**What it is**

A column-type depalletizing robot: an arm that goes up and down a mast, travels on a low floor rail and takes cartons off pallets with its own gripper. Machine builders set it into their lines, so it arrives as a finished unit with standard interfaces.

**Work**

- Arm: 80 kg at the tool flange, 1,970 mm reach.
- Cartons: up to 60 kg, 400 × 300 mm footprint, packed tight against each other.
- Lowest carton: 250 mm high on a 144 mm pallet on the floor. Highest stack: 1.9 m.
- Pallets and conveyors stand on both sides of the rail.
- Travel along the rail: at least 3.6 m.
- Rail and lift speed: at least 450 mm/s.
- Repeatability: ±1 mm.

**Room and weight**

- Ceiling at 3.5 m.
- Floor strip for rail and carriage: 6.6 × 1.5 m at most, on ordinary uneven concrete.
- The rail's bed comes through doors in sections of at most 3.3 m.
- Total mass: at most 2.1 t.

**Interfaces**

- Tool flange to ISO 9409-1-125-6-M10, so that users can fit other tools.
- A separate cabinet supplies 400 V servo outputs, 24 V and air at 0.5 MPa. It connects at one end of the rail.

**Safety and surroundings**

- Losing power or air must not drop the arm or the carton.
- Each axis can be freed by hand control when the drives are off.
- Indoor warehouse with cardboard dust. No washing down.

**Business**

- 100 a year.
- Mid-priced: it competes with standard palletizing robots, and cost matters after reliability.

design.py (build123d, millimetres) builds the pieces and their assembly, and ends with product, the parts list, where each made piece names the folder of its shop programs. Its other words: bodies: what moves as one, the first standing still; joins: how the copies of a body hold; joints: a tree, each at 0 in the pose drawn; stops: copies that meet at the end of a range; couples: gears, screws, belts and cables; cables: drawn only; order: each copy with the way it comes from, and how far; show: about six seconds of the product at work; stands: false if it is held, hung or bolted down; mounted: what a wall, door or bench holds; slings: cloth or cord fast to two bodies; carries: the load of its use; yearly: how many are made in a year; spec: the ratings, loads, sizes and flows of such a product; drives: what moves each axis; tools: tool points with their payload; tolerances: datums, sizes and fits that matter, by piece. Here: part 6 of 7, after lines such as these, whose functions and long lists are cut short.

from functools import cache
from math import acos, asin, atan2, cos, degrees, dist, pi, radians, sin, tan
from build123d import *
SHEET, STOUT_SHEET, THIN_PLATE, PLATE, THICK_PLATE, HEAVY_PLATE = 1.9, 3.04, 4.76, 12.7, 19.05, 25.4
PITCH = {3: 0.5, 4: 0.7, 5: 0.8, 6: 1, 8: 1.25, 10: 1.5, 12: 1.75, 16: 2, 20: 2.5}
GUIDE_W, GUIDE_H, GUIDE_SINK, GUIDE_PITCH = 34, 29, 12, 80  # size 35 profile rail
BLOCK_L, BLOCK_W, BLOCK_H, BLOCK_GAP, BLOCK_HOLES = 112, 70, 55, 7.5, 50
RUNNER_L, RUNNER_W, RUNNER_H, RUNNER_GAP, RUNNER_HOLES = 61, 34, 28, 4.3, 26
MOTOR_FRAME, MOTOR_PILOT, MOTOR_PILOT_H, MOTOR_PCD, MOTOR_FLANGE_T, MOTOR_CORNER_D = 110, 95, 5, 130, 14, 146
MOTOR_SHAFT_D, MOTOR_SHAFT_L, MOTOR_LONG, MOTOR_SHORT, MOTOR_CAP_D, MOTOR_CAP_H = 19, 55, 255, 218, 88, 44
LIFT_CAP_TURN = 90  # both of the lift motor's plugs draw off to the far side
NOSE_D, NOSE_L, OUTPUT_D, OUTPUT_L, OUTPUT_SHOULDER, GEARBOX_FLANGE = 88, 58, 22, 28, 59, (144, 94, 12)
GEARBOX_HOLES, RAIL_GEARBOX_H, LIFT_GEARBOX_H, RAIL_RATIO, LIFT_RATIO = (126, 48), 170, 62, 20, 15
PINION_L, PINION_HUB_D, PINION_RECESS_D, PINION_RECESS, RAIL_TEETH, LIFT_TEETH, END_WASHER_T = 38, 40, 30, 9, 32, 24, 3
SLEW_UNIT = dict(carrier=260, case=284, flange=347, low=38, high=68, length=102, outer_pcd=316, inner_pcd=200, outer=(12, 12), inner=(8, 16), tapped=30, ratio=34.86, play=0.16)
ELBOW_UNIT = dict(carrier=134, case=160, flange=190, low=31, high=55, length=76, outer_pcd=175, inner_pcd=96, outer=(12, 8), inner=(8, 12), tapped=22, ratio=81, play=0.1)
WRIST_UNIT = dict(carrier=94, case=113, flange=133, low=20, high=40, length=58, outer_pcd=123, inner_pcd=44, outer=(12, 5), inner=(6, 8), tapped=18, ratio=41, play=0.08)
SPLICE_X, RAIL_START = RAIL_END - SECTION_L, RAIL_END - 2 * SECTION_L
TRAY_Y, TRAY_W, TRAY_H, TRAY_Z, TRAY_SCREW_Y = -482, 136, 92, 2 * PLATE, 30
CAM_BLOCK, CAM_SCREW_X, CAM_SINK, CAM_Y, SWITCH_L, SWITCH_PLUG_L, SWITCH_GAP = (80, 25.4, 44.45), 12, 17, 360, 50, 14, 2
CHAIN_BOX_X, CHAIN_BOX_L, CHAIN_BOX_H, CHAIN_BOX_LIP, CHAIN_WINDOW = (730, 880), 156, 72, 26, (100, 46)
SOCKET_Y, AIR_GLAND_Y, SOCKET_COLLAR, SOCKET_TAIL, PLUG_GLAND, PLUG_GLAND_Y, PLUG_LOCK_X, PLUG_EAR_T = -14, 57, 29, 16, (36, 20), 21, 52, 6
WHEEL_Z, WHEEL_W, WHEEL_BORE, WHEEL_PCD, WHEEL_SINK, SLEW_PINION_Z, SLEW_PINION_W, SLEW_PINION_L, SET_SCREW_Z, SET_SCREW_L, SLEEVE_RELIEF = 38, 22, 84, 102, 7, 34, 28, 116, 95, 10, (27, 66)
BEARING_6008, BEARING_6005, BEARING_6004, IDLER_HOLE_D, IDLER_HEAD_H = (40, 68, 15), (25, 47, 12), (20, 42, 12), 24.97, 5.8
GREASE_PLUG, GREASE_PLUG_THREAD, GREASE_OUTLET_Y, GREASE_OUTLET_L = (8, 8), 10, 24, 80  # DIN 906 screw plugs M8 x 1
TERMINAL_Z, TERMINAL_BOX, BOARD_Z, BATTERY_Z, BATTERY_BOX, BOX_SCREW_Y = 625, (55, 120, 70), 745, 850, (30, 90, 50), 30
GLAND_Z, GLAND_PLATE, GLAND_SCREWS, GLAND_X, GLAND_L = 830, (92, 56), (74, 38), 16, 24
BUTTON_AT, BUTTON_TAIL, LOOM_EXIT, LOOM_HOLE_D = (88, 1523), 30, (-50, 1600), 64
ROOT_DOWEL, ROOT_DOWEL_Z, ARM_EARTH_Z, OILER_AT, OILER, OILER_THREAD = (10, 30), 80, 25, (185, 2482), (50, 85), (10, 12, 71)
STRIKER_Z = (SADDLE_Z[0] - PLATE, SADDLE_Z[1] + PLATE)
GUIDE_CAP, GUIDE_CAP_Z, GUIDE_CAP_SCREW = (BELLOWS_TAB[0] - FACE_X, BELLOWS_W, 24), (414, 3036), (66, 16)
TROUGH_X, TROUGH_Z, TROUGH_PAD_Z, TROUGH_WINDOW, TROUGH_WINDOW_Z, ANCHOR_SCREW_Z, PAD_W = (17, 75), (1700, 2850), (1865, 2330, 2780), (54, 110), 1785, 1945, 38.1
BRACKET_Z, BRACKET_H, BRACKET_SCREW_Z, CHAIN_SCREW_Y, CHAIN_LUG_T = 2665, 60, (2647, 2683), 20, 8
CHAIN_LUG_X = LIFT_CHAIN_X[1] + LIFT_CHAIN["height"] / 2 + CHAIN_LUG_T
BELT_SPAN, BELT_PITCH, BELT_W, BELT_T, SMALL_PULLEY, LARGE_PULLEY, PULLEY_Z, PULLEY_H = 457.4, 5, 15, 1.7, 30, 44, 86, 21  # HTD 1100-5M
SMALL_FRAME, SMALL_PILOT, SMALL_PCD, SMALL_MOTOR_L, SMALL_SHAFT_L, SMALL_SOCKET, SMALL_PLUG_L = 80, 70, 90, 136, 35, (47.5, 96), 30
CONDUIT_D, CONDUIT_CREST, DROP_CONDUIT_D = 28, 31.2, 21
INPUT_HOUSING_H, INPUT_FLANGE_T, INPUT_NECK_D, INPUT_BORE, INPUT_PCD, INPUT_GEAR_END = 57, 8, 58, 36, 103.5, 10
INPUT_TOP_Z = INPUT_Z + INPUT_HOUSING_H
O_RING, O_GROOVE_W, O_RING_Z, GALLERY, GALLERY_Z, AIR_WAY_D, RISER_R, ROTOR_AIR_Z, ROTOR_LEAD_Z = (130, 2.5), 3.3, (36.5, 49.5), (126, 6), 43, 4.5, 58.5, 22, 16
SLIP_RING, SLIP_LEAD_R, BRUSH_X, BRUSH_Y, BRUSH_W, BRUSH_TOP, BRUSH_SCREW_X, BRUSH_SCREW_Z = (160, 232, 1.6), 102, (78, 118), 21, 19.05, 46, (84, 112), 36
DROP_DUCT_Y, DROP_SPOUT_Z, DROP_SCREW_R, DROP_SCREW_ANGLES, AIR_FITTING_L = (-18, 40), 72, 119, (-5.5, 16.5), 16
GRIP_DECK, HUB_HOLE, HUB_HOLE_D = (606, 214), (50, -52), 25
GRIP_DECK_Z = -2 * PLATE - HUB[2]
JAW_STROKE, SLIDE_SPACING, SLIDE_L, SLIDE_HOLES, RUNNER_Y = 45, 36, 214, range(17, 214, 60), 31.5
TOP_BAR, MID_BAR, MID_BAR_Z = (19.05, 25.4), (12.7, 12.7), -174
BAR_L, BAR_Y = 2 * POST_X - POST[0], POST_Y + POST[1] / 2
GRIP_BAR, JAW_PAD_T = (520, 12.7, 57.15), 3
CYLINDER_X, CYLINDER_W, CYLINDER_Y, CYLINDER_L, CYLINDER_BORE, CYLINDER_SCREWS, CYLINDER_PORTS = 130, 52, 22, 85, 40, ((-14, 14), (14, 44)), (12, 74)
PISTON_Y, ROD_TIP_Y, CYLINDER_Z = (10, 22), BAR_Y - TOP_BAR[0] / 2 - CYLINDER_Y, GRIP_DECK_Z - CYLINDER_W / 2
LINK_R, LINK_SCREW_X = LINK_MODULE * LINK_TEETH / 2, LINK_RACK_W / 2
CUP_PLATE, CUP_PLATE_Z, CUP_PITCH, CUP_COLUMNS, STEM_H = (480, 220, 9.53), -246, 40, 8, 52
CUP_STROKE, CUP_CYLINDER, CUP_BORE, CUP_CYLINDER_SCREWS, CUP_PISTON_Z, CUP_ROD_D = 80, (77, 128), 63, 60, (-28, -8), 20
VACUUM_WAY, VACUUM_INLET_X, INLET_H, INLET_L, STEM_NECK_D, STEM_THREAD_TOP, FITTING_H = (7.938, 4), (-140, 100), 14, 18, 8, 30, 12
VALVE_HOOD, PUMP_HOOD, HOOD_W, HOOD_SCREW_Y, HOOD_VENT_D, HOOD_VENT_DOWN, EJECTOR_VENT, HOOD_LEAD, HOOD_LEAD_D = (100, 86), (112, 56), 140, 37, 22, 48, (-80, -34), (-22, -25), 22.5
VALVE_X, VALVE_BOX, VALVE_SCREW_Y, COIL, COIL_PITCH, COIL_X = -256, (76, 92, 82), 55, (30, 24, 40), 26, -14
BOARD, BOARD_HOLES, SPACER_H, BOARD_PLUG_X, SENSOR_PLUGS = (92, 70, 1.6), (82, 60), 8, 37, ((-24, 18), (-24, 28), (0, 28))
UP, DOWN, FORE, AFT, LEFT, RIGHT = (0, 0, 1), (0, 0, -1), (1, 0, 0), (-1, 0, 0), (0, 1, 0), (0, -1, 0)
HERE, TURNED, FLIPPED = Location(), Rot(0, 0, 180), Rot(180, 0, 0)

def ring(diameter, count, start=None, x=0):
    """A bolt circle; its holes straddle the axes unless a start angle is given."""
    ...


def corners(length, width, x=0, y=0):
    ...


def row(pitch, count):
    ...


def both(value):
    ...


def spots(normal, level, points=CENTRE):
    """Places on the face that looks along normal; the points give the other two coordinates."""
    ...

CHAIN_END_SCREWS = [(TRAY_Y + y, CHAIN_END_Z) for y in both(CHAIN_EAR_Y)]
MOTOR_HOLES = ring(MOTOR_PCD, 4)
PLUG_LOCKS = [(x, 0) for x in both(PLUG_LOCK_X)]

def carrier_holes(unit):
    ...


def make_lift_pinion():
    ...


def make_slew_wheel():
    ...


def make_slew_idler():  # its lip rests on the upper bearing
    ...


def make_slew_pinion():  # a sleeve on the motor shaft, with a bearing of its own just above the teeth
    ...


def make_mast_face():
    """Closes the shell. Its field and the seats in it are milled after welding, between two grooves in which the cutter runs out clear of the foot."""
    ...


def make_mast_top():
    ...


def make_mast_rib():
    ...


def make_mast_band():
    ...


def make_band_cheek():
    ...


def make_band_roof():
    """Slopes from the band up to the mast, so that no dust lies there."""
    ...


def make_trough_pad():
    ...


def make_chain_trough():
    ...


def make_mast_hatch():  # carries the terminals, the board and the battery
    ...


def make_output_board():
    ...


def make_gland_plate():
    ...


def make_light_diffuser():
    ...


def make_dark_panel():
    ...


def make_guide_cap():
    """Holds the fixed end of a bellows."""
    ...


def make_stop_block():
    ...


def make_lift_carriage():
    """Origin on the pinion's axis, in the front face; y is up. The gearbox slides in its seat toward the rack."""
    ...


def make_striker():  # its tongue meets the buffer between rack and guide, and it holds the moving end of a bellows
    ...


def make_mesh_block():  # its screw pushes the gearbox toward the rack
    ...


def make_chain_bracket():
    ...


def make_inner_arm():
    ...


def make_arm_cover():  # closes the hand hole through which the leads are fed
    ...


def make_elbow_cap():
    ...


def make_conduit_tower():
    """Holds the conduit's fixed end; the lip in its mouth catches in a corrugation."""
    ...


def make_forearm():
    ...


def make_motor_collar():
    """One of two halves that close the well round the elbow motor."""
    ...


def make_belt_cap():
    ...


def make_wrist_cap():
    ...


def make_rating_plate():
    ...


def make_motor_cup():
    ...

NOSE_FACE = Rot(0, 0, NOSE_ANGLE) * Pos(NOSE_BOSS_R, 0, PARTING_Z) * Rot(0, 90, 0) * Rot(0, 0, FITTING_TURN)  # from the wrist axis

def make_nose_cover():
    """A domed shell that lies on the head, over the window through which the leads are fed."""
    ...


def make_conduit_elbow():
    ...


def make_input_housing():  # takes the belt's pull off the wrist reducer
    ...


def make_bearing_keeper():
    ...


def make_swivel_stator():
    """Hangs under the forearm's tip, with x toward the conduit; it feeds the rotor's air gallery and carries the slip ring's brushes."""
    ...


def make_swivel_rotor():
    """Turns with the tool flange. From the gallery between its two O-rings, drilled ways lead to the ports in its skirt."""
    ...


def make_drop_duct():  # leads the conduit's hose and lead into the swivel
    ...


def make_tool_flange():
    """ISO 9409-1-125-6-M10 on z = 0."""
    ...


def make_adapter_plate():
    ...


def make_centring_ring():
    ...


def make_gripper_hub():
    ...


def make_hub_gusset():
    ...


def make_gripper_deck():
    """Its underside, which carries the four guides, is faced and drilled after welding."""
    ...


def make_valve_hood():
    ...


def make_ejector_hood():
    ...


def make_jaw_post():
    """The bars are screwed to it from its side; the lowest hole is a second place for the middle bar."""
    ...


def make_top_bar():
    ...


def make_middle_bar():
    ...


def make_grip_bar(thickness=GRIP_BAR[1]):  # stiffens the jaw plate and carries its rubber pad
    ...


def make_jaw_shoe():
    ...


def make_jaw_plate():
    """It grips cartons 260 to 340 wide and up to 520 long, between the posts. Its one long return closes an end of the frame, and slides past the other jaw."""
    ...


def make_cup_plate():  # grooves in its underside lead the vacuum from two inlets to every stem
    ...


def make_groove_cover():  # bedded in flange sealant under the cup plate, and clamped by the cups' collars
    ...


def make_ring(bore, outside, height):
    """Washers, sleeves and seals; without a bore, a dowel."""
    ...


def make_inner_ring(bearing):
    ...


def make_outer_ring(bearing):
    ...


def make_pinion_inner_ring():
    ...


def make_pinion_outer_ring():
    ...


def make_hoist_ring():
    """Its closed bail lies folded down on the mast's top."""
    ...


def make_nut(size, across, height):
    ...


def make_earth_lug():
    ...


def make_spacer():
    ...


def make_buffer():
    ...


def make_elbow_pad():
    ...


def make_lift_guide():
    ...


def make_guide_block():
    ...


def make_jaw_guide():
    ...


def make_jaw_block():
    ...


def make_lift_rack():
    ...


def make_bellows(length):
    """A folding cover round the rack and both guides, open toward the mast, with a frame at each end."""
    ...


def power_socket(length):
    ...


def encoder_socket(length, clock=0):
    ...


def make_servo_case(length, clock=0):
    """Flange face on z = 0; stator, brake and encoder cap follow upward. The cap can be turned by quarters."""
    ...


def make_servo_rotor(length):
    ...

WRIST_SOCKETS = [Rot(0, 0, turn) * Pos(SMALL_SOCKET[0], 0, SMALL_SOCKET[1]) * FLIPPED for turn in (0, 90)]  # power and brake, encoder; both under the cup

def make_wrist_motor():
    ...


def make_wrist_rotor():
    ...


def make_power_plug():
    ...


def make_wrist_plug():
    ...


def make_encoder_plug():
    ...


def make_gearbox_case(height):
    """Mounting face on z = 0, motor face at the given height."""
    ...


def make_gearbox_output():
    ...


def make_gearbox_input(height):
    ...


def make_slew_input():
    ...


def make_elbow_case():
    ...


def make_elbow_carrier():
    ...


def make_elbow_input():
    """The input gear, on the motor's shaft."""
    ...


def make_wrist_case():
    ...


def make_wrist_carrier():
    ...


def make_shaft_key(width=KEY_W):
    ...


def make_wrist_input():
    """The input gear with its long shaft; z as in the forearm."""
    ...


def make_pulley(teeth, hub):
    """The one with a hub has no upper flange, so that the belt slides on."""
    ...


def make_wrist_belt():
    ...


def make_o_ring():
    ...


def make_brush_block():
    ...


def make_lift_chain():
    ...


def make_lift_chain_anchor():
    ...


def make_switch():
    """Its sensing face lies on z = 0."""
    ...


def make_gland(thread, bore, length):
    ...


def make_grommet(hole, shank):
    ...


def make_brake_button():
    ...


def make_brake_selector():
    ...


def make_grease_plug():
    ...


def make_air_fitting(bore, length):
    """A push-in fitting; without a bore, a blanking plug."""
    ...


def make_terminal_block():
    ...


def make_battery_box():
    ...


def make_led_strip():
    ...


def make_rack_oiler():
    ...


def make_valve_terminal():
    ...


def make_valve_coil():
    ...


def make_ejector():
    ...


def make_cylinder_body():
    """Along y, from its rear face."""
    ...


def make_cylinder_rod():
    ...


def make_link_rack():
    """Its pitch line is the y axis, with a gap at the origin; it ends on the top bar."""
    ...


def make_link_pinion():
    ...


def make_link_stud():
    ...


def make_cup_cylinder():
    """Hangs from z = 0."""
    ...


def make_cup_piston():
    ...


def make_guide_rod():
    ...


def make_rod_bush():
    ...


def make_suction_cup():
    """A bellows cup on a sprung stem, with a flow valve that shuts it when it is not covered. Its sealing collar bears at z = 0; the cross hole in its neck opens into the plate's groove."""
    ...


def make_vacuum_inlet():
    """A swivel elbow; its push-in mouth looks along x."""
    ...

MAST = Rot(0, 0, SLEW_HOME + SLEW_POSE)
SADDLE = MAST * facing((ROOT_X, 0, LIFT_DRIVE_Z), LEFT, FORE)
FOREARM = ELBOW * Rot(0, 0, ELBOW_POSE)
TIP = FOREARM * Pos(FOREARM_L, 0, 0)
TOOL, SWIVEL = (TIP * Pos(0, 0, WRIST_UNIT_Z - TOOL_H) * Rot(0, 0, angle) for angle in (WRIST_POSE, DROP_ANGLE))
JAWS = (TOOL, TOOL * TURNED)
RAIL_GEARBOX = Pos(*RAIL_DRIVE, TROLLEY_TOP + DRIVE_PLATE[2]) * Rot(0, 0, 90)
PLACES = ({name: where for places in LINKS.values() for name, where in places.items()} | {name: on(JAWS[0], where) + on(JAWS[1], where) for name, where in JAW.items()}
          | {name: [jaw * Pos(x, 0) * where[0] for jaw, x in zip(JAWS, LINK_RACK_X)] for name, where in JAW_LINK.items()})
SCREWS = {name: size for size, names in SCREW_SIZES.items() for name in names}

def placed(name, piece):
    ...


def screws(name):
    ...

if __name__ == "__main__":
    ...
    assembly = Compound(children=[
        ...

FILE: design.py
        *placed("Mast face", make_mast_face()),  # Mast face
        *placed("Mast top", make_mast_top()),  # Mast top
        *placed("Hoist ring", make_hoist_ring()),  # Hoist ring
        *placed("Mast rib", make_mast_rib()),  # Mast rib
        *placed("Mast band", make_mast_band()),  # Mast band
        *placed("Band cheek", make_band_cheek()),  # Band cheek
        *placed("Band roof", make_band_roof()),  # Band roof
        *placed("Trough pad", make_trough_pad()),  # Trough pad
        *placed("Chain trough", make_chain_trough()),  # Chain trough
        *screws("Trough screw"),  # Trough screw
        *placed("Lift chain anchor", make_lift_chain_anchor()),  # Lift chain anchor
        *screws("Lift anchor screw"),  # Lift anchor screw
        *placed("Mast grommet", make_grommet(LOOM_HOLE_D, 10)),  # Mast grommet
        *placed("Mast hatch", make_mast_hatch()),  # Mast hatch
        *screws("Hatch screw"),  # Hatch screw
        *placed("Terminal block", make_terminal_block()),  # Terminal block
        *placed("Encoder battery", make_battery_box()),  # Encoder battery
        *screws("Hatch box screw"),  # Hatch box screw
        *screws("Spacer screw"),  # Spacer screw
        *placed("Hatch earth lug", make_earth_lug()),  # Hatch earth lug
        *screws("Hatch earth screw"),  # Hatch earth screw
        *placed("Hatch earth nut", make_nut(6, 10, 5.2)),  # Hatch earth nut
        *placed("Mast earth lug", make_earth_lug()),  # Mast earth lug
        *screws("Mast earth screw"),  # Mast earth screw
        *placed("Gland plate", make_gland_plate()),  # Gland plate
        *screws("Gland plate screw"),  # Gland plate screw
        *placed("Mast gland", make_gland(16, 10.5, GLAND_L)),  # Mast gland
        *placed("Brake button", make_brake_button()),  # Brake button
        *placed("Brake selector", make_brake_selector()),  # Brake selector
        *placed("LED strip", make_led_strip()),  # LED strip
        *placed("Light diffuser", make_light_diffuser()),  # Light diffuser
        *placed("Dark panel", make_dark_panel()),  # Dark panel
        *placed("Lift guide", make_lift_guide()),  # Lift guide
        *screws("Lift guide screw"),  # Lift guide screw
        *placed("Lift rack", make_lift_rack()),  # Lift rack
        *screws("Lift rack screw"),  # Lift rack screw
        *placed("Lower bellows", make_bellows(STRIKER_Z[0] - GUIDE_CAP_Z[0])),  # Lower bellows
        *placed("Upper bellows", make_bellows(GUIDE_CAP_Z[1] - STRIKER_Z[1])),  # Upper bellows
        *screws("Bellows cap screw"),  # Bellows cap screw
        *placed("Guide cap", make_guide_cap()),  # Guide cap
        *screws("Guide cap screw"),  # Guide cap screw
        *placed("Stop block", make_stop_block()),  # Stop block
        *screws("Stop block screw"),  # Stop block screw
        *placed("Lift buffer", make_buffer()),  # Lift buffer
        *placed("Lift switch", make_switch()),  # Lift switch
        *placed("Lift switch nut", make_nut(12, 17, 3)),  # Lift switch nut
        *placed("Slew motor", make_servo_case(MOTOR_LONG)),  # Slew motor
        *screws("Slew motor screw"),  # Slew motor screw
        *placed("Slew power plug", make_power_plug()),  # Slew power plug
        *placed("Slew encoder plug", make_encoder_plug()),  # Slew encoder plug
        *placed("Mast board", make_output_board()),  # Mast board
        *placed("Mast board spacer", make_nut(3, 5.5, SPACER_H)),  # Mast board spacer
        *screws("Mast board screw"),  # Mast board screw
        *placed("Slew reducer input", make_slew_input()),  # Slew reducer input
        *placed("Slew wheel", make_slew_wheel()),  # Slew wheel
        *screws("Slew wheel screw"),  # Slew wheel screw
        *placed("Slew idler", make_slew_idler()),  # Slew idler
        *placed("Idler outer ring", make_outer_ring(BEARING_6005)),  # Idler outer ring
        *placed("Slew rotor", make_servo_rotor(MOTOR_LONG)),  # Slew rotor
        *placed("Slew pinion", make_slew_pinion()),  # Slew pinion
        *placed("Pinion inner ring", make_pinion_inner_ring()),  # Pinion inner ring
        *placed("Pinion outer ring", make_pinion_outer_ring()),  # Pinion outer ring
        *screws("Pinion set screw"),  # Pinion set screw
        *placed("Lift carriage", make_lift_carriage()),  # Lift carriage
        *screws("Lift block screw"),  # Lift block screw
        *placed("Lift block", make_guide_block()),  # Lift block
        *placed("Striker", make_striker()),  # Striker
        *screws("Striker screw"),  # Striker screw
        *screws("Bellows screw"),  # Bellows screw
        *placed("Mesh block", make_mesh_block()),  # Mesh block
        *screws("Mesh block screw"),  # Mesh block screw
        *screws("Mesh screw"),  # Mesh screw
        *placed("Mesh nut", make_nut(6, 10, 5.2)),  # Mesh nut
        *placed("Rack oiler", make_rack_oiler()),  # Rack oiler
        *placed("Chain bracket", make_chain_bracket()),  # Chain bracket
        *screws("Chain bracket screw"),  # Chain bracket screw
        *placed("Lift chain", make_lift_chain()),  # Lift chain
        *screws("Lift chain screw"),  # Lift chain screw
        *placed("Inner arm", make_inner_arm()),  # Inner arm
        *screws("Root bolt"),  # Root bolt
        *placed("Root dowel", make_ring(0, *ROOT_DOWEL)),  # Root dowel
        *placed("Arm earth lug", make_earth_lug()),  # Arm earth lug
        *screws("Arm earth screw"),  # Arm earth screw
        *placed("Arm grommet", make_grommet(LOOM_HOLE_D, 10)),  # Arm grommet
        *placed("Arm cover", make_arm_cover()),  # Arm cover
        *screws("Arm cover screw"),  # Arm cover screw
        *placed("Elbow pad", make_elbow_pad()),  # Elbow pad
        *screws("Elbow pad screw"),  # Elbow pad screw
        *screws("Arm blank screw"),  # Arm blank screw
        *placed("Conduit tower", make_conduit_tower()),  # Conduit tower
        *screws("Tower screw"),  # Tower screw
        *placed("Elbow reducer carrier", make_elbow_carrier()),  # Elbow reducer carrier
        *screws("Elbow carrier bolt"),  # Elbow carrier bolt
        *placed("Carrier grease plug", make_grease_plug()),  # Carrier grease plug
        *placed("Elbow cap", make_elbow_cap()),  # Elbow cap
        *screws("Elbow cap screw"),  # Elbow cap screw
        *placed("Lift gearbox", make_gearbox_case(LIFT_GEARBOX_H)),  # Lift gearbox
        *screws("Lift gearbox screw"),  # Lift gearbox screw
        *placed("Lift motor", make_servo_case(MOTOR_LONG, LIFT_CAP_TURN)),  # Lift motor
        *screws("Lift motor screw"),  # Lift motor screw
        *placed("Lift power plug", make_power_plug()),  # Lift power plug
        *placed("Lift encoder plug", make_encoder_plug()),  # Lift encoder plug
        *placed("Lift gearbox output", make_gearbox_output()),  # Lift gearbox output
        *placed("Lift pinion", make_lift_pinion()),  # Lift pinion
        *placed("Lift pinion washer", make_ring(8.4, 28, END_WASHER_T)),  # Lift pinion washer
        *screws("Lift pinion screw"),  # Lift pinion screw
        *placed("Lift rotor", make_servo_rotor(MOTOR_LONG)),  # Lift rotor
        *placed("Lift gearbox input", make_gearbox_input(LIFT_GEARBOX_H)),  # Lift gearbox input
        *placed("Forearm", make_forearm()),  # Forearm
        *placed("Elbow reducer case", make_elbow_case()),  # Elbow reducer case
        *screws("Elbow case screw"),  # Elbow case screw
        *placed("Motor collar", make_motor_collar()),  # Motor collar
        *placed("Belt cap", make_belt_cap()),  # Belt cap
        *placed("Wrist cap", make_wrist_cap()),  # Wrist cap
        *screws("Forearm cap screw"),  # Forearm cap screw
        *screws("Wrist motor screw"),  # Wrist motor screw
        *placed("Wrist motor nut", make_nut(6, 10, 5.2)),  # Wrist motor nut
        *placed("Wrist belt", make_wrist_belt()),  # Wrist belt
        *placed("Motor cup", make_motor_cup()),  # Motor cup
        *screws("Motor cup screw"),  # Motor cup screw
        *screws("Nose cover screw"),  # Nose cover screw
        *placed("Conduit gland", make_gland(25, DROP_CONDUIT_D + 0.4, GLAND_L)),  # Conduit gland
        *placed("Forearm gland", make_gland(16, 10.5, GLAND_L)),  # Forearm gland
        *screws("Eye blank screw"),  # Eye blank screw
        *placed("Rating plate", make_rating_plate()),  # Rating plate
        *screws("Rating plate screw"),  # Rating plate screw
        *placed("Elbow grease plug", make_grease_plug()),  # Elbow grease plug
        *placed("Wrist reducer case", make_wrist_case()),  # Wrist reducer case
        *screws("Wrist case screw"),  # Wrist case screw
        *placed("Input housing", make_input_housing()),  # Input housing
        *screws("Input housing screw"),  # Input housing screw
        *placed("Wrist grease plug", make_grease_plug()),  # Wrist grease plug
        *placed("Input outer ring", make_outer_ring(BEARING_6004)),  # Input outer ring
        *placed("Bearing keeper", make_bearing_keeper()),  # Bearing keeper
        *screws("Keeper screw"),  # Keeper screw
        *placed("Nose cover", make_nose_cover()),  # Nose cover
        *placed("Conduit elbow", make_conduit_elbow()),  # Conduit elbow
        *screws("Conduit elbow screw"),  # Conduit elbow screw
        *placed("Swivel stator", make_swivel_stator()),  # Swivel stator
        *screws("Swivel screw"),  # Swivel screw
        *placed("Stator fitting", make_air_fitting(AIR_WAY_D, AIR_FITTING_L)),  # Stator fitting
        *placed("Brush block", make_brush_block()),  # Brush block
        *screws("Brush screw"),  # Brush screw
        *placed("Drop duct", make_drop_duct()),  # Drop duct
        *screws("Drop duct screw"),  # Drop duct screw
        *placed("Wrist motor", make_wrist_motor()),  # Wrist motor
        *placed("Wrist plug", make_wrist_plug()),  # Wrist plug
        *placed("Wrist encoder plug", make_wrist_plug()),  # Wrist encoder plug

        *placed("Elbow motor", make_servo_case(MOTOR_SHORT)),  # Elbow motor
        *screws("Elbow motor screw"),  # Elbow motor screw
        *placed("Elbow power plug", make_power_plug()),  # Elbow power plug
        *placed("Elbow encoder plug", make_encoder_plug()),  # Elbow encoder plug
        *placed("Elbow rotor", make_servo_rotor(MOTOR_SHORT)),  # Elbow rotor
        *placed("Elbow reducer input", make_elbow_input()),  # Elbow reducer input
        *screws("Input gear screw"),  # Input gear screw
        *placed("Wrist reducer input", make_wrist_input()),  # Wrist reducer input
        *placed("Shaft key", make_shaft_key()),  # Shaft key
        *placed("Input inner ring", make_inner_ring(BEARING_6004)),  # Input inner ring
        *placed("Large pulley", make_pulley(LARGE_PULLEY, PULLEY_Z - INPUT_TOP_Z)),  # Large pulley
        *placed("Large pulley washer", make_ring(6.4, 26, END_WASHER_T)),  # Large pulley washer
        *screws("Large pulley screw"),  # Large pulley screw
        *placed("Wrist rotor", make_wrist_rotor()),  # Wrist rotor
        *placed("Small pulley", make_pulley(SMALL_PULLEY, 0)),  # Small pulley
        *placed("Small pulley washer", make_ring(6.4, 26, END_WASHER_T)),  # Small pulley washer
        *screws("Small pulley screw"),  # Small pulley screw
        *placed("Wrist reducer carrier", make_wrist_carrier()),  # Wrist reducer carrier
        *placed("Tool flange", make_tool_flange()),  # Tool flange
        *screws("Tool flange screw"),  # Tool flange screw
        *placed("Swivel rotor", make_swivel_rotor()),  # Swivel rotor
        *screws("Swivel drive screw"),  # Swivel drive screw
        *placed("Swivel O-ring", make_o_ring()),  # Swivel O-ring
        *screws("Air way plug"),  # Air way plug
        *placed("Rotor fitting", make_air_fitting(AIR_WAY_D, AIR_FITTING_L)),  # Rotor fitting
        *placed("Rotor plug", make_air_fitting(0, 5)),  # Rotor plug
        *placed("Rotor gland", make_gland(12, 7, AIR_FITTING_L)),  # Rotor gland
        *placed("Slip ring", make_ring(*SLIP_RING)),  # Slip ring
        *placed("Adapter plate", make_adapter_plate()),  # Adapter plate
        *placed("Centring ring", make_centring_ring()),  # Centring ring
        *placed("Tool dowel", make_ring(0, 10, 24)),  # Tool dowel
        *screws("Adapter screw"),  # Adapter screw
        *placed("Gripper hub", make_gripper_hub()),  # Gripper hub
        *placed("Hub grommet", make_grommet(HUB_HOLE_D, 6)),  # Hub grommet
        *placed("Hub gusset", make_hub_gusset()),  # Hub gusset
        *placed("Gripper deck", make_gripper_deck()),  # Gripper deck
        *placed("Jaw guide", make_jaw_guide()),  # Jaw guide
        *screws("Jaw guide screw"),  # Jaw guide screw
        *placed("Jaw cylinder", make_cylinder_body()),  # Jaw cylinder
        *screws("Cylinder screw"),  # Cylinder screw
        *placed("Link stud", make_link_stud()),  # Link stud
        *placed("Link pinion", make_link_pinion()),  # Link pinion
        *placed("Cup cylinder", make_cup_cylinder()),  # Cup cylinder
        *screws("Cup cylinder screw"),  # Cup cylinder screw
        *placed("Rod bush", make_rod_bush()),  # Rod bush
        *screws("Rod bush screw"),  # Rod bush screw
        *placed("Cup piston", make_cup_piston()),  # Cup piston
        *screws("Cup piston screw"),  # Cup piston screw
        *placed("Guide rod", make_guide_rod()),  # Guide rod
        *placed("Cup plate", make_cup_plate()),  # Cup plate
        *screws("Cup plate screw"),  # Cup plate screw
        *placed("Suction cup", make_suction_cup()),  # Suction cup
        *placed("Cup nut", make_nut(12, 18, 6)),  # Cup nut
        *placed("Groove cover", make_groove_cover()),  # Groove cover
        *placed("Vacuum inlet", make_vacuum_inlet()),  # Vacuum inlet
        *placed("Valve terminal", make_valve_terminal()),  # Valve terminal
        *placed("Valve coil", make_valve_coil()),  # Valve coil
        *placed("Vacuum ejector", make_ejector()),  # Vacuum ejector
        *screws("Air unit screw"),  # Air unit screw
        *placed("Valve hood", make_valve_hood()),  # Valve hood
        *placed("Ejector hood", make_ejector_hood()),  # Ejector hood
        *placed("Hood grommet", make_grommet(HOOD_LEAD_D, 4)),  # Hood grommet
        *screws("Hood screw"),  # Hood screw
        *placed("Gripper board", make_output_board()),  # Gripper board
        *placed("Gripper board spacer", make_spacer()),  # Gripper board spacer
        *screws("Gripper board screw"),  # Gripper board screw
        *placed("Jaw block", make_jaw_block()),  # Jaw block
        *placed("Jaw shoe", make_jaw_shoe()),  # Jaw shoe
        *screws("Shoe screw"),  # Shoe screw
        *placed("Jaw post", make_jaw_post()),  # Jaw post
        *screws("Post screw"),  # Post screw
        *placed("Top bar", make_top_bar()),  # Top bar
        *placed("Middle bar", make_middle_bar()),  # Middle bar
        *screws("Bar screw"),  # Bar screw
        *placed("Grip bar", make_grip_bar()),  # Grip bar
        *placed("Jaw pad", make_grip_bar(JAW_PAD_T)),  # Jaw pad
        *placed("Jaw plate", make_jaw_plate()),  # Jaw plate
        *screws("Jaw plate screw"),  # Jaw plate screw
        *placed("Cylinder rod", make_cylinder_rod()),  # Cylinder rod
        *screws("Rod screw"),  # Rod screw
        *placed("Link rack", make_link_rack()),  # Link rack
        *screws("Link rack screw"),  # Link rack screw
    ])


# ================================================================ pieces and materials
WHITE, ORANGE, GREY, BLACK, PALE = "#eeeeec paint", "#e8961e paint", "#8e8c88 paint", "#1c1a18 paint", "aluminium"
STEEL, SHEET_STEEL, ALLOY, SHEET_ALLOY = "mild steel S235", "steel DC01", "aluminium 6061-T6", "aluminium 5052-H32"
MADE = {
    (STEEL, WHITE): ("Bed beam", "Cross tie", "Guide seat", "Rack seat", "Near foot", "Far foot", "Splice foot", "Tray bearer", "End plate", "Splice plate", "Short deck",
                     "Long deck", "Guide guard", "Duct strap", "Cable duct", "Duct lid", "Plug plate", "Gear cover", "Mast foot", "Mast shell", "Mast face", "Mast top", "Mast rib",
                     "Mast band", "Band cheek", "Band roof", "Trough pad", "Gland plate", "Short beam", "Beam cap", "Stub beam", "Short tie", "Short seat", "Short end plate",
                     "Chain box", "Duct roof", "Duct bearer"),
    (SHEET_STEEL, WHITE): ("Chain tray", "Glide shelf", "Chain trough", "Mast hatch"),
    (STEEL, GREY): ("Rail carriage", "Pinion guard"),
    (STEEL, BLACK): ("Limit cam", "Drive plate", "Guide cap", "Stop block", "Striker", "Mesh block", "Chain bracket"),
    ("structural steel S355", BLACK): ("Lift carriage",),
    ("steel C45", "blackened steel"): ("Cable tube", "Idler pin", "Centring ring"),
    ("alloy steel 42CrMo4", "blackened steel"): ("Rail pinion", "Lift pinion", "Slew wheel", "Slew idler", "Slew pinion", "Stop pin"),
    ("cast iron", WHITE): ("Base", "Turntable"),
    ("ductile iron", ORANGE): ("Inner arm",),
    ("aluminium A356", ORANGE): ("Forearm",),
    (ALLOY, "#3c3a38 paint"): ("Motor stool",),
    (ALLOY, PALE): ("Seal housing", "Input housing", "Swivel stator", "Swivel rotor", "Adapter plate", "Gripper hub", "Hub gusset", "Gripper deck", "Jaw post", "Top bar",
                    "Middle bar", "Grip bar", "Jaw shoe", "Cup plate"),
    ("aluminium 7075-T6", PALE): ("Tool flange",),
    (SHEET_ALLOY, PALE): ("Valve hood", "Ejector hood", "Jaw plate", "Rating plate", "Bearing keeper", "Groove cover"),
    (SHEET_ALLOY, ORANGE): ("Elbow cap", "Belt cap", "Wrist cap", "Arm cover"),
    (SHEET_ALLOY, BLACK): ("Motor collar",),
    ("acrylic", "#ffd9a0 plastic"): ("Light diffuser",),
    ("acrylic", "#6b3a14 plastic"): ("Dark panel",),
    ("PA12", ORANGE): ("Nose cover",),
    ("PA12", "#a8a09a plastic"): ("Motor cup", "Drop duct"),
    ("PA12", "#3a342e plastic"): ("Conduit tower", "Conduit elbow"),
}


def threads(places, size, depth, male=False, pitch=None):
    """Threads that run from these places to this depth under them; a negative depth stands out."""
    return [{"male": male, "d": size, "pitch": pitch or PITCH[size], "from": p.position, "to": (p * Pos(0, 0, -depth)).position} for p in places]


def bought(name, grams, finish="steel", material="steel", tapped=()):
    return {"bought": name, "grams": grams, "finish": finish, "material": material, "threads": list(tapped)}


def servo(axis, rating, length, grams, clock=0):
    name = f"AC servo motor, 110 frame, 400 V {rating}, 3000 rpm, with 24 V 10 Nm brake and multi-turn encoder"
    sockets = threads([power_socket(length)], 23, -12, True, 1) + threads([encoder_socket(length, clock)], 17, -6, True, 1)
    return {f"{axis} motor": bought(name, 0.7 * grams, BLACK, tapped=sockets),
            f"{axis} rotor": bought(name, 0.3 * grams, tapped=threads(spots(DOWN, -MOTOR_SHAFT_L), 6, 16)),
            f"{axis} power plug": bought("keyed M23 power plug 630 V 28 A", 110, BLACK, "zinc", threads(spots(DOWN, 0), 23, 12.5, pitch=1)),
            f"{axis} encoder plug": bought("keyed M17 angled signal plug", 45, "nickel", "zinc", threads(spots(DOWN, 0), 17, 6.5, pitch=1))}


def gearbox(axis, ratio, height, grams):
    name = f"planetary gearbox size 90 with slotted flange, {ratio}:1, 130 Nm"
    return {f"{axis} gearbox": bought(name, grams, "#4a4644 paint", tapped=threads(spots(UP, height, MOTOR_HOLES), 8, MOTOR_FLANGE_T)),
            f"{axis} gearbox output": bought(name, 900, tapped=threads(spots(DOWN, -OUTPUT_SHOULDER - OUTPUT_L), 8, 19)),
            f"{axis} gearbox input": bought(name, 400),
            f"{axis} pinion washer": bought("shaft end washer 8.4 x 28 x 3", 13)}


def reducer(axis, unit, size, grams, case_threads=(), input_threads=(), outlet=()):
    name, (_, thread) = f"greased cycloidal reducer {size}, {unit['ratio']}:1, with main bearings and output seal", unit["inner"]
    return {f"{axis} reducer case": bought(name, grams[0], tapped=case_threads),
            f"{axis} reducer carrier": bought(name, grams[1], tapped=[*threads(spots(DOWN, 0, carrier_holes(unit)), thread, unit["tapped"]), *outlet]),
            f"{axis} reducer input": bought(name, grams[2], tapped=input_threads)}


def linear_guide(where, name, grams, block_grams, tapped):
    return {f"{where} guide": bought(name, grams), f"{where} block": bought(name, block_grams, tapped=tapped)}


PLASTIC, RUBBER = dict(finish="black plastic", material="PA6"), dict(finish="black rubber", material="TPU")
BLOCK_THREADS = threads(spots(UP, BLOCK_H, corners(BLOCK_HOLES, BLOCK_HOLES)), 8, 13)
WRIST_SERVO = "AC servo motor, 80 frame, 400 V 750 W 2.4 Nm, 3000 rpm, with 24 V brake and multi-turn encoder"
CONNECTOR = "size 16B rectangular connector, 20 + earth contacts 500 V 16 A and 50 signal contacts"
CYLINDER, LIFT_CYLINDER = (f"compact air cylinder {bore} x {stroke} with reed switches" for bore, stroke in ((CYLINDER_BORE, JAW_STROKE), (CUP_BORE, CUP_STROKE)))
FLOOR_CHAIN_NAME, LIFT_CHAIN_NAME = "gliding energy chain 28 x 100 R75 with strain-relief end links", "energy chain 38 x 56 R130 with strain-relief end links"
BOUGHT = {
    **servo("Rail", "1.8 kW 6 Nm", MOTOR_LONG, 8500), **servo("Slew", "1.8 kW 6 Nm", MOTOR_LONG, 8500),
    **servo("Lift", "1.8 kW 6 Nm", MOTOR_LONG, 8500, LIFT_CAP_TURN), **servo("Elbow", "1.5 kW 4.8 Nm", MOTOR_SHORT, 7200),
    "Wrist motor": bought(WRIST_SERVO, 2200, BLACK, tapped=threads(WRIST_SOCKETS, 12, -8, True, 1)),
    "Wrist plug": bought("keyed M12 power plug, five poles and earth, 630 V 8 A", 25, "nickel", "zinc", threads(spots(DOWN, 0), 12, 8.5, pitch=1)),
    "Wrist encoder plug": bought("keyed M12 signal plug, eight poles", 25, "nickel", "zinc", threads(spots(DOWN, 0), 12, 8.5, pitch=1)),
    "Wrist rotor": bought(WRIST_SERVO, 800, tapped=threads(spots(DOWN, -SMALL_SHAFT_L), 6, 16)),
    **gearbox("Rail", RAIL_RATIO, RAIL_GEARBOX_H, 4200), **gearbox("Lift", LIFT_RATIO, LIFT_GEARBOX_H, 3000),
    **reducer("Slew", SLEW_UNIT, "200C hollow, 1960 Nm", (15000, 38500, 2100), input_threads=threads(spots(UP, SLEW_UNIT["high"] + WHEEL_Z, ring(WHEEL_PCD, 6)), 6, 14)),
    **reducer("Elbow", ELBOW_UNIT, "40E, 412 Nm", (3300, 5800, 220), outlet=threads(spots(DOWN, 0), GREASE_PLUG[0], 14, pitch=1)),
    **reducer("Wrist", WRIST_UNIT, "25N, 245 Nm", (1300, 2500, 280), threads(spots(UP, WRIST_UNIT["length"], ring(INPUT_PCD, 4)), 4, 11),
              threads(spots(UP, PULLEY_Z + PULLEY_H - 1), 6, 16)),
    **linear_guide("Floor", "linear ball guide size 35, 5600 long, with three blocks", 35300, 1450, BLOCK_THREADS),
    **linear_guide("Far", "linear ball guide size 35, 4720 long, with three blocks", 29750, 1450, BLOCK_THREADS),
    **linear_guide("Lift", "linear ball guide size 35, 2240 long, with two blocks", 14100, 1450, BLOCK_THREADS),
    **linear_guide("Jaw", "linear ball guide size 15, 214 long, with two blocks", 310, 180, threads(spots(UP, RUNNER_H, corners(RUNNER_HOLES, RUNNER_HOLES)), 4, 7)),
    "Floor rack": bought("hardened ground rack module 2, 24 x 24 x 4160", 17000, "blackened steel"),
    "Lift rack": bought("hardened ground rack module 2, 24 x 24 x 1985", 8100, "blackened steel"),
    "Small pulley": bought("flanged timing pulley HTD 30-5M-15, bore 19", 80, PALE, "aluminium"),
    "Large pulley": bought("timing pulley HTD 44-5M-15 with one flange, bore 19", 190, PALE, "aluminium"),
    "Shaft key": bought("parallel key DIN 6885 A 6 x 6 x 18", 5),
    "Wrist belt": bought("timing belt HTD 1100-5M-15", 62, "black rubber", "rubber CR"),
    **dict.fromkeys(("Small pulley washer", "Large pulley washer"), bought("shaft end washer 6.4 x 26 x 3", 12)),
    **dict.fromkeys(("Idler inner ring", "Idler outer ring"), {"bought": "BEARING 6005"}),
    **dict.fromkeys(("Input inner ring", "Input outer ring"), {"bought": "BEARING 6004"}),
    **dict.fromkeys(("Pinion inner ring", "Pinion outer ring"), bought("sealed ball bearing 6008-2RS, 40 x 68 x 15", 95)),
    "Lip seal": bought("lip seal DIN 3760 70 x 90 x 10", 40, "black rubber", "rubber NBR"),
    "Jack nut": {"bought": "ISO4032 M12"}, "Base dowel": {"bought": "ISO2338 16x50"}, "Foot dowel": {"bought": "ISO2338 12x50"},
    "Root dowel": {"bought": "ISO2338 10x30"}, "Tool dowel": {"bought": "ISO2338 10x24"},
    "Tray nut": {"bought": "ISO4032 M4"}, "Cup nut": {"bought": "ISO4035 M12x1"},
    **dict.fromkeys(("Wrist motor nut", "Hatch earth nut", "Mesh nut"), {"bought": "ISO4032 M6"}),
    "Floor anchor": bought("wedge anchor M16 with nut and washer", 110, "zinc steel"),
    "Hoist ring": bought("swivel hoist ring M20, working load 2 t", 1900, "zinc steel", tapped=threads(spots(UP, 0), 20, 24, True)),
    **{f"{which} bellows": bought(f"{which.lower()} folding way cover of coated fabric, 165 to 2100 long, with end frames", 1100, "#1c1a18 plastic", "fabric") for which in ("Lower", "Upper")},
    **dict.fromkeys(("Rail buffer", "Lift buffer"), bought("polyurethane buffer 40 x 40 with M10 stud", 85, tapped=threads(spots(UP, 0), 10, 12, True), **RUBBER)),
    "Slew buffer": bought("single-use crush buffer 56 x 90 on a bracket, 1880 J over 55 mm", 400, **RUBBER),
    "Elbow pad": bought("polyurethane stop pad 70 x 30 x 14 on a steel back", 80, "#d98a24 plastic", "TPU"),
    "Slip ring": bought("pancake slip ring 160 x 232, 12 tracks 24 V 2 A, with its lead", 70, "green plastic", "FR4"),
    "Brush block": bought("slip ring brush block, 12 ways 24 V 2 A", 20, **PLASTIC),
    "Swivel O-ring": {"bought": "ORING 130x2.5", "material": "rubber NBR"},
    **dict.fromkeys(("Stator fitting", "Rotor fitting"), bought("push-in fitting M10 x 1 for 8 mm hose", 14, "nickel", "brass", threads(spots(UP, 0), 10, 7, True, 1))),
    "Rotor plug": bought("blanking plug M10 x 1 with seal", 10, "nickel", "brass", threads(spots(UP, 0), 10, 7, True, 1)),
    "Rotor gland": bought("cable gland M12 x 1", 6, tapped=threads(spots(UP, 0), 12, 8, True, 1), **PLASTIC),
    "Floor chain anchor": bought(FLOOR_CHAIN_NAME, 130, **PLASTIC),
    "Floor chain run": bought(FLOOR_CHAIN_NAME, 3600, **PLASTIC),
    "Floor chain end": bought(FLOOR_CHAIN_NAME, 950, tapped=threads(spots(FORE, CHAIN_BOX_X[0], [(y - TRAY_Y, z) for y, z in CHAIN_END_SCREWS]), 5, 14), **PLASTIC),
    "Lift chain": bought(LIFT_CHAIN_NAME, 1400, tapped=threads(spots(FORE, CHAIN_LUG_X, [(y, BRACKET_Z) for y in both(CHAIN_SCREW_Y)]), 5, CHAIN_LUG_T), **PLASTIC),
    "Lift chain anchor": bought(LIFT_CHAIN_NAME, 90, tapped=threads(spots(AFT, TROUGH_X[0] + SHEET, [(y, ANCHOR_SCREW_Z) for y in both(CHAIN_SCREW_Y)]), 5, 7.6), **PLASTIC),
    "Feed socket": bought(f"connector box: {CONNECTOR}, M23 power, M23 signal and air, with multiple cable gland", 950, "grey paint", "aluminium"),
    "Cable clamp": bought("cable saddle clamp 20", 6, **PLASTIC),
    "Terminal block": bought("modular plug-in terminal block: 400 V 16 A, signals and air", 420, "grey plastic", "PA6 V0", threads(spots(AFT, 0, [(y, 0) for y in both(BOX_SCREW_Y)]), 4, 10)),
    "Encoder battery": bought("protected encoder back-up battery box 3.6 V", 120, tapped=threads(spots(AFT, 0, [(y, 0) for y in both(BOX_SCREW_Y)]), 4, 10), **PLASTIC),
    "Base socket": bought(f"bulkhead socket of a {CONNECTOR}", 260, "grey paint", "aluminium", threads(spots(UP, SOCKET_COLLAR, PLUG_LOCKS), 5, 12)),
    "Base plug": bought(f"keyed plug of a {CONNECTOR}", 380, "#55504c paint", "aluminium"),
    **dict.fromkeys(("Air gland", "Mast gland", "Forearm gland"), bought("cable gland M16 x 1.5", 9, tapped=threads(spots(UP, 0), 16, 8, True, 1.5), **PLASTIC)),
    "Conduit gland": bought("conduit gland M25 x 1.5", 16, tapped=threads(spots(UP, 0), 25, 8, True, 1.5), **PLASTIC),
    **dict.fromkeys(("Mast grommet", "Arm grommet"), bought("push-in grommet 64", 16, "black rubber", "rubber EPDM")),
    "Guard grommet": bought("push-in grommet 10.5", 2, "black rubber", "rubber NBR"),
    "Hub grommet": bought("push-in grommet 25", 4, "black rubber", "rubber EPDM"),
    "Hood grommet": bought("push-in conduit grommet 22.5", 4, "black rubber", "rubber EPDM"),
    **dict.fromkeys(("Rail switch", "Lift switch"), bought("inductive sensor M12 x 1, 24 V, range 4 mm, with moulded lead", 30, tapped=threads(spots(DOWN, 0), 12, SWITCH_L, True, 1))),
    **dict.fromkeys(("Rail switch nut", "Lift switch nut"), bought("sensor lock nut M12 x 1", 3, "nickel", "brass", threads(spots(DOWN, 0), 12, 3, pitch=1))),
    "Brake button": bought("brake release push button M12 x 1, 24 V 2 A", 15, tapped=threads(spots(UP, 0), 12, BUTTON_TAIL, True, 1), **PLASTIC),
    "Brake selector": bought("five-way rotary switch M12 x 1, 24 V 2 A", 25, tapped=threads(spots(UP, 0), 12, BUTTON_TAIL, True, 1), **PLASTIC),
    "LED strip": bought("amber LED strip 24 V 6 W, self-adhesive", 50, "#ffb050 plastic", "silicone"),
    "Mast board spacer": bought("hexagon spacer M3 x 8, tapped through", 1, "brass", "brass", threads(spots(UP, SPACER_H), 3, SPACER_H)),
    "Gripper board spacer": bought("hexagon spacer M3 x 8, male-female", 2, "brass", "brass", threads(spots(UP, 0), 3, 6, True) + threads(spots(UP, SPACER_H), 3, 6)),
    **{f"{where} earth lug": bought("earth ring terminal M6, toothed", 3, "nickel", "copper") for where in ("Bed", "Carriage", "Mast", "Hatch", "Arm")},
    "Grease nipple": bought("button-head grease nipple M10 x 1 on an extension", 60, "brass", "brass", threads(spots(UP, 0), 10, 10, True, 1)),
    **{f"{axis} grease plug": bought("screw plug DIN 906 M8 x 1", 2, "blackened steel", tapped=threads(spots(UP, 0), *GREASE_PLUG, True, 1)) for axis in ("Slew", "Elbow", "Carrier", "Wrist")},
    "Grease pump": bought("automatic lubricator 24 V 5 W with sensor port", 1500, **PLASTIC),
    "Rack oiler": bought("gas-driven single-point lubricator 60 ml, M10 x 1", 120, tapped=threads(spots(UP, 0), 10, 8, True, 1), **PLASTIC),
    "Jaw cylinder": bought(CYLINDER, 230, PALE, "aluminium", threads(spots(UP, CYLINDER_W / 2, CYLINDER_SCREWS), 5, 9)),
    "Cylinder rod": bought(CYLINDER, 110, tapped=threads(spots(LEFT, ROD_TIP_Y), 8, 14)),
    "Cup cylinder": bought(LIFT_CYLINDER, 1050, PALE, "aluminium"),
    "Cup piston": bought(LIFT_CYLINDER, 420, tapped=threads(spots(DOWN, CUP_PLATE_Z - GRIP_DECK_Z), 10, 18)),
    "Guide rod": bought("hardened ground shaft 16 x 230, one end tapped M8", 355, tapped=threads(spots(DOWN, 0), 8, 18)),
    "Rod bush": bought("long flanged linear ball bush 16 x 28 x 70", 190),
    "Link rack": bought("rack module 1.5, 15 x 15 x 175, one end tapped M6", 270, "blackened steel", tapped=threads(spots(LEFT, BAR_Y - TOP_BAR[0] / 2, [(LINK_SCREW_X, 0)]), 6, 14)),
    "Link pinion": bought("bushed spur gear module 1.5, 18 teeth, bore 12", 110, "blackened steel"),
    "Link stud": bought("shoulder screw 12 x 40, M10", 60, "blackened steel", tapped=threads(spots(UP, 0), 10, PLATE, True)),
    "Jaw pad": bought("self-adhesive anti-slip rubber strip 57 x 3, 520 long", 110, "black rubber", "rubber NBR"),
    "Suction cup": bought("bellows suction cup 60 on a sprung stem M12 x 1 with side feed and self-closing flow valve", 70, "#55504c plastic",
                          tapped=threads(spots(UP, STEM_THREAD_TOP), 12, STEM_THREAD_TOP - SHEET - VACUUM_WAY[1], True, 1)),
    "Vacuum inlet": bought("push-in swivel elbow M10 x 1 for 8 mm hose", 20, "nickel", "brass", threads(spots(UP, 0), 10, 6, True, 1)),
    "Valve terminal": bought("valve terminal: two 5/2 valves with check valves and twin outlets, one 3/2 blow-off valve", 750, PALE, "aluminium", threads(spots(UP, VALVE_BOX[2], [(COIL_X, y) for y in row(COIL_PITCH, 3)]), 8, -20, True, 0.75)),
    "Valve coil": bought("valve coil 24 V 2 W", 60, "#b5482c plastic", "PA6", threads(spots(DOWN, 0), 8, 24, pitch=0.75)),
    "Vacuum ejector": bought("multi-stage vacuum ejector, 80 kPa, 300 l/min, with normally open 24 V supply valve, blow-off port and vacuum switch", 240, **PLASTIC),
}


# ================================================================ joins and order of assembly
def copies(*names):
    """All copies of these pieces; a name with its number stands for that one copy."""
    return [copy for name in names for copy in ([f"{name}-{k + 1}" for k in range(len(PLACES[name]))] if name in PLACES else [name])]


def half(name, k):
    """The copies that belong to the first or the second side, guide or jaw."""
    count = len(PLACES[name]) // 2
    return copies(name)[k * count:(k + 1) * count]


def in_section(k, *names):
    """The copies that belong to the first or the second section of the bed."""
    return [copy for name in names for copy, place in zip(copies(name), PLACES[name]) if (place.position.X < SPLICE_X) == k]


def joined(how, host, *names):
    return [[copy, *copies(host), how] for copy in copies(*names)]


def heading(frame, way=UP):
    return (frame * Pos(way)).position - frame.position


def put(*names, way=UP, frame=HERE, travel=200):
    return {"put": copies(*names), "from": heading(frame, way), "travel": travel}


def each(*names, **how):
    return [put(name, **how) for name in names]


def fit(*names, travel=None, sense=1):
    """Each copy goes in along its own axis; those of one direction share a step."""
    steps = {}
    for copy in copies(*names):
        name, _, number = copy.rpartition("-")
        way = heading(PLACES[name][int(number) - 1]) * sense
        step = {"put": [], "from": way, "travel": travel or (SCREWS[name][2] + 75 if name in SCREWS else 80)}
        steps.setdefault((name, *(round(c, 3) for c in way)), step)["put"].append(copy)
    return list(steps.values())


def fit_guide_screws(where, reach, shift):
    """The screws that a block covers go in last, with the blocks pushed along."""
    name, blocks = f"{where} guide screw", PLACES[f"{where} block"]
    covered = [copy for copy, place in zip(copies(name), PLACES[name]) if any((place.position - block.position).length < reach for block in blocks)]
    aside = {copy: heading(block, (shift, 0, 0)) for copy, block in zip(copies(f"{where} block"), blocks)}
    return fit(*[copy for copy in copies(name) if copy not in covered]) + [step | {"aside": aside} for step in fit(*covered)]


def group(name, first, *steps):
    return {"group": name, "steps": [{"put": copies(*first)}, *steps]}


def unit_of(axis):
    return f"{axis} reducer case", f"{axis} reducer carrier"


def drive_group(axis, frame):
    return group(f"{axis} drive", [f"{axis} gearbox", f"{axis} gearbox output", f"{axis} gearbox input"],
                 put(f"{axis} pinion", way=DOWN, frame=frame), *fit(f"{axis} pinion washer", f"{axis} pinion screw"),
                 put(f"{axis} motor", f"{axis} rotor", frame=frame), *fit(f"{axis} motor screw"))


def section_group(k, beams, *more):
    return group(f"section {k + 1}", beams, put(*in_section(k, "Cross tie", "Short tie")), put(*in_section(k, "Guide seat", "Rack seat", "Short seat")),
                 put(*in_section(k, "Near foot", "Far foot"), way=DOWN), put(*in_section(k, "Tray bearer")), *fit(*in_section(k, "End plate", "Short end plate"), sense=-1), *more)


def jaw_steps(k):
    side, posts = dict(way=LEFT, frame=JAWS[k]), zip(half("Jaw post", k), (AFT, FORE))
    return [group(f"face {k + 1}", half("Jaw plate", k), *each(*half("Grip bar", k), *half("Jaw pad", k), way=RIGHT, frame=JAWS[k])),
            group(f"jaw {k + 1}", half("Top bar", k) + half("Middle bar", k), *[put(post, way=way, frame=JAWS[k]) for post, way in posts], *fit(*half("Bar screw", k)),
                  put(f"@face {k + 1}", **side), put(*half("Link rack", k), way=RIGHT, frame=JAWS[k]), *fit(*half("Jaw plate screw", k), *half("Link rack screw", k))),
            put(f"@jaw {k + 1}", **side), *fit(*half("Post screw", k), *half("Rod screw", k))]


JOINS = [
    # MAG fillet welds on steel, TIG on the aluminium gripper
    *joined("weld", "Bed beam-1", *in_section(0, "Cross tie", "Short tie", "Short end plate", "Guide seat", "Near foot"), "Splice foot-1"),
    *joined("weld", "Short beam", *in_section(0, "Cross tie", "Short seat", "Beam cap"), *copies("Far foot")[:3], "Splice foot-2"),
    *joined("weld", "Stub beam", in_section(0, "Cross tie")[-1], "Short tie", "Short end plate", "Far foot-4"),
    *joined("weld", "Bed beam-2", *in_section(1, "Cross tie", "End plate", "Guide seat", "Near foot")),
    *joined("weld", "Bed beam-3", *in_section(1, "Cross tie", "End plate", "Rack seat", "Far foot")),
    *[[a, b, "weld"] for a, b in zip(copies("Tray bearer"), copies("Near foot"))],
    *joined("weld", "Chain tray-1", "Glide shelf-2"), *joined("weld", "Chain tray-2", "Glide shelf-1"), *joined("weld", "Rail carriage", "Pinion guard"),
    *joined("weld", "Cable duct", "Duct strap-1", "Duct roof", "Chain box"), *joined("weld", "Chain box", "Duct roof"), *joined("weld", "Duct bearer", "Duct strap"),
    *joined("weld", "Mast shell", "Mast face", "Mast foot", "Mast top", "Mast rib", "Mast band", "Band cheek", "Trough pad"),
    *[j for k in (0, 1) for j in joined("weld", *half("Band roof", k), *half("Band cheek", k))],
    *joined("weld", "Mast foot", "Mast face", "Mast rib"), *joined("weld", "Mast top", "Mast face"),
    *joined("weld", "Gripper hub", "Adapter plate", "Gripper deck", "Hub gusset"), *joined("weld", "Gripper deck", "Hub gusset"),
    *[[a, b, "weld"] for a, b in zip(copies("Grip bar"), copies("Jaw plate"))],
    *joined("press", "Base", "Cable tube", "Base dowel"), *joined("press", "Turntable", "Foot dowel", "Idler pin"),
    *joined("press", "Slew pinion", "Pinion inner ring"), *joined("press", "Lift carriage", "Root dowel"),
    *joined("press", "Idler pin", "Idler inner ring"), *joined("press", "Slew idler", "Idler outer ring"), *joined("press", "Seal housing", "Lip seal"),
    *joined("press", "Input housing", "Input outer ring"), *joined("press", "Wrist reducer input", "Input inner ring", "Shaft key"),
    *joined("press", "Adapter plate", "Centring ring", "Tool dowel"), *joined("press", "Mast shell", "Mast grommet"), *joined("press", "Arm cover", "Arm grommet"),
    *joined("press", "Ejector hood", "Hood grommet"), *joined("press", "Gripper hub", "Hub grommet"), *joined("press", "Pinion guard", "Guard grommet"),  # grommets snap in by their lips
    *joined("glue", "Mast shell", "LED strip", "Light diffuser", "Dark panel"),  # elastic acrylic foam tape
    *joined("glue", "Swivel rotor", "Slip ring"), *[[a, b, "glue"] for a, b in zip(copies("Jaw pad"), copies("Grip bar"))],
]
FRONT, NEAR_SIDE, FAR_SIDE = (dict(way=way, frame=MAST) for way in (FORE, LEFT, RIGHT))
ORDER = [
    section_group(0, ["Bed beam-1", "Short beam", "Stub beam"], put("Splice foot", way=DOWN), *fit("Beam cap")), section_group(1, ["Bed beam-2", "Bed beam-3"]),
    {"put": ["@section 1"]}, put("Splice plate", way=AFT), *fit(*copies("Splice screw")[1::2]), put("@section 2", way=AFT),
    *fit(*copies("Splice screw")[::2], "Jack nut", "Jack screw", "Floor anchor", "Rail buffer"),
    put("Floor guide", "Floor block"), put("Far guide", "Far block"), *fit_guide_screws("Far", BLOCK_L / 2 + 12, -8 * GUIDE_PITCH),
    *fit_guide_screws("Floor", BLOCK_L / 2 + 12, 2 * GUIDE_PITCH), *fit("Floor rack", "Floor rack screw", travel=200),
    *fit("Long deck", "Short deck", "Deck screw", "Limit cam", "Cam screw", travel=200),
    group("carriage", ["Rail carriage"], put("Pinion guard", way=DOWN), *fit("Guard grommet")), put("@carriage"), *fit("Floor block screw", "Carriage earth lug", "Carriage earth screw", travel=200),
    put("Guide guard", way=RIGHT, travel=120), *fit("Guide guard screw"),
    group("anchor tray", ["Chain tray-3"], put("Floor chain anchor"), *fit("Chain anchor screw", *half("Tray nut", 1), travel=200)),
    group("middle tray", ["Chain tray-2"], put("Glide shelf-1")),
    group("feed tray", ["Chain tray-1"], *each("Glide shelf-2", "Feed socket"), *fit("Feed socket screw", *half("Tray nut", 0), travel=200)),
    *each("Chain tray-4", "@anchor tray", "@middle tray", "@feed tray"), *fit("Tray screw", "Bed earth lug", "Bed earth screw", travel=200),
    put("Floor chain run", "Floor chain end"),
    group("duct", ["Duct bearer"], *each("Duct strap", "Cable duct", "Duct roof", "Chain box")),
    put("@duct"), *fit("Strap screw", "Chain end screw", "Duct lid", "Duct lid screw", "Cable clamp", "Cable clamp screw"),
    drive_group("Rail", RAIL_GEARBOX), *fit("Drive plate", "Drive plate screw"), put("@Rail drive"), *fit("Rail gearbox screw", "Rail power plug", "Rail encoder plug"),
    *fit("Rail switch", "Rail switch nut", "Grease pump", "Pump screw"),
    group("turntable", ["Turntable"], put(*unit_of("Slew"), "Slew reducer input", way=DOWN), *fit("Slew case bolt"), put("Stop pin", way=DOWN),
          *fit("Stop pin screw", "Foot dowel", "Slew grease plug")),
    group("base", ["Base"], put("Cable tube"), *fit("Slew buffer", "Slew buffer screw"), put("@turntable"), *fit("Slew carrier bolt"),
          *fit("Plug plate", "Plug plate screw", "Base socket", "Base socket screw", "Air gland")),
    put("@base"), *fit("Base dowel", travel=70),
    *[{"put": half("Base bolt", k), "path": [(0, 0, 70), (x, 0, 0), (0, 0, 300)]} for k, x in enumerate(both(150))],
    *fit("Base plug", "Base plug screw", "Slew wheel", "Slew wheel screw"),
    group("idler", ["Slew idler"], *[put(f"Idler inner ring-{k}", f"Idler outer ring-{k}", way=DOWN) for k in (2, 1)]), put("@idler"),
    *fit("Idler pin", "Gear cover", "Gear cover screw", "Seal housing", "Seal housing screw", "Lip seal", "Motor stool", "Stool screw"),
    group("mast", ["Mast shell"], put("Mast face", **FRONT), put("Mast foot", way=DOWN), put("Mast top"),
          *[put(*half("Mast rib", k), **side) for k, side in enumerate((NEAR_SIDE, FAR_SIDE))], put("Mast band-1", **FAR_SIDE), put("Mast band-2", **NEAR_SIDE),
          *[put(*half(name, k), **side) for name in ("Band cheek", "Band roof") for k, side in enumerate((NEAR_SIDE, FAR_SIDE))], *fit("Trough pad", "Hoist ring")),
    put("@mast"), *fit("Foot bolt"),
    group("slew pinion", ["Slew pinion"], put("Pinion inner ring", "Pinion outer ring")),
    group("slew motor", ["Slew motor", "Slew rotor"], put("@slew pinion", way=DOWN), *fit("Pinion set screw", "Slew encoder plug")),
    put("@slew motor"), *fit("Slew motor screw", "Slew power plug"),
    *each("Lift switch", "Lift switch nut", **FRONT), *[put(*half("Lift guide", k), *half("Lift block", k), **FRONT, travel=70) for k in (0, 1)],
    *fit_guide_screws("Lift", BLOCK_L / 2 + 12, -4 * GUIDE_PITCH), *fit("Lift rack", "Lift rack screw"), put("Stop block", **FRONT), *fit("Stop block screw", "Lift buffer"),
    put("Guide cap", **FRONT, travel=100), *fit("Guide cap screw"),
    group("saddle", ["Lift carriage"], *fit("Root dowel", "Striker", "Striker screw")), put("@saddle", **FRONT), *fit("Lift block screw"),
    *each("Lower bellows", "Upper bellows", **FRONT, travel=100), *fit("Bellows cap screw", "Bellows screw", "Grease nipple"),
    put("Inner arm", **FRONT), *fit("Root bolt", "Arm earth lug", "Arm earth screw", "Arm blank screw", "Conduit tower", "Tower screw"),
    put("Arm cover", **FAR_SIDE), *fit("Arm cover screw", "Arm grommet"),
    drive_group("Lift", SADDLE), put("@Lift drive", **FRONT), *fit("Lift gearbox screw", travel=380),
    *fit("Mesh block", "Mesh block screw", "Mesh nut", "Mesh screw", "Lift power plug", "Lift encoder plug"),
    group("wrist reducer", [*unit_of("Wrist"), "Wrist reducer input"], put("Input housing"), *fit("Input housing screw", "Wrist grease plug"),
          *[put(f"Input inner ring-{k}", f"Input outer ring-{k}") for k in (1, 2)], *fit("Bearing keeper", "Keeper screw"), put("Shaft key", way=FORE, frame=TIP)),
    group("wrist motor", ["Wrist motor", "Wrist rotor"], *fit("Wrist plug", "Wrist encoder plug", travel=140)),

    group("stator", ["Swivel stator"], put("Brush block", way=DOWN), *fit("Brush screw", "Stator fitting"), put("Drop duct", way=FORE, frame=SWIVEL), *fit("Drop duct screw")),
    group("rotor", ["Swivel rotor"], *fit("Air way plug", "Rotor fitting", "Rotor plug", "Rotor gland", "Slip ring"), *each("Swivel O-ring-1", "Swivel O-ring-2")),
    group("forearm", ["Forearm"], *each("@wrist reducer", "@wrist motor", way=DOWN),
          *fit("Wrist case screw", "Wrist motor screw"), put("Wrist motor nut", way=DOWN),
          *fit("Small pulley", "Large pulley", "Small pulley washer", "Large pulley washer", "Small pulley screw", "Large pulley screw"),
          {"put": ["Wrist belt-1"], "in_place": "threaded"},
          put("Elbow motor", "Elbow rotor"), *fit("Elbow motor screw"), put("Elbow reducer input", way=DOWN), *fit("Input gear screw"),
          put(*unit_of("Elbow"), way=DOWN), *fit("Elbow case screw"),
          *[put(f"Motor collar-{k}", way=way, frame=FOREARM) for k, way in ((1, FORE), (2, AFT))],
          *fit("Belt cap", "Wrist cap", "Forearm cap screw", "Motor cup", "Motor cup screw", "Conduit gland", "Forearm gland", "Eye blank screw", "Rating plate", "Rating plate screw"),
          *fit("Elbow pad", "Elbow pad screw", travel=40), *fit("Elbow grease plug", "Elbow power plug", "Elbow encoder plug"),
          put("Nose cover", frame=TIP * NOSE_FACE), *fit("Nose cover screw", "Conduit elbow", "Conduit elbow screw"),
          put("@stator", way=DOWN), *fit("Swivel screw"), *each("@rotor", "Tool flange", way=DOWN), *fit("Tool flange screw", "Swivel drive screw")),
    put("@forearm", travel=300), *fit("Elbow carrier bolt", "Carrier grease plug", "Elbow cap", "Elbow cap screw"),
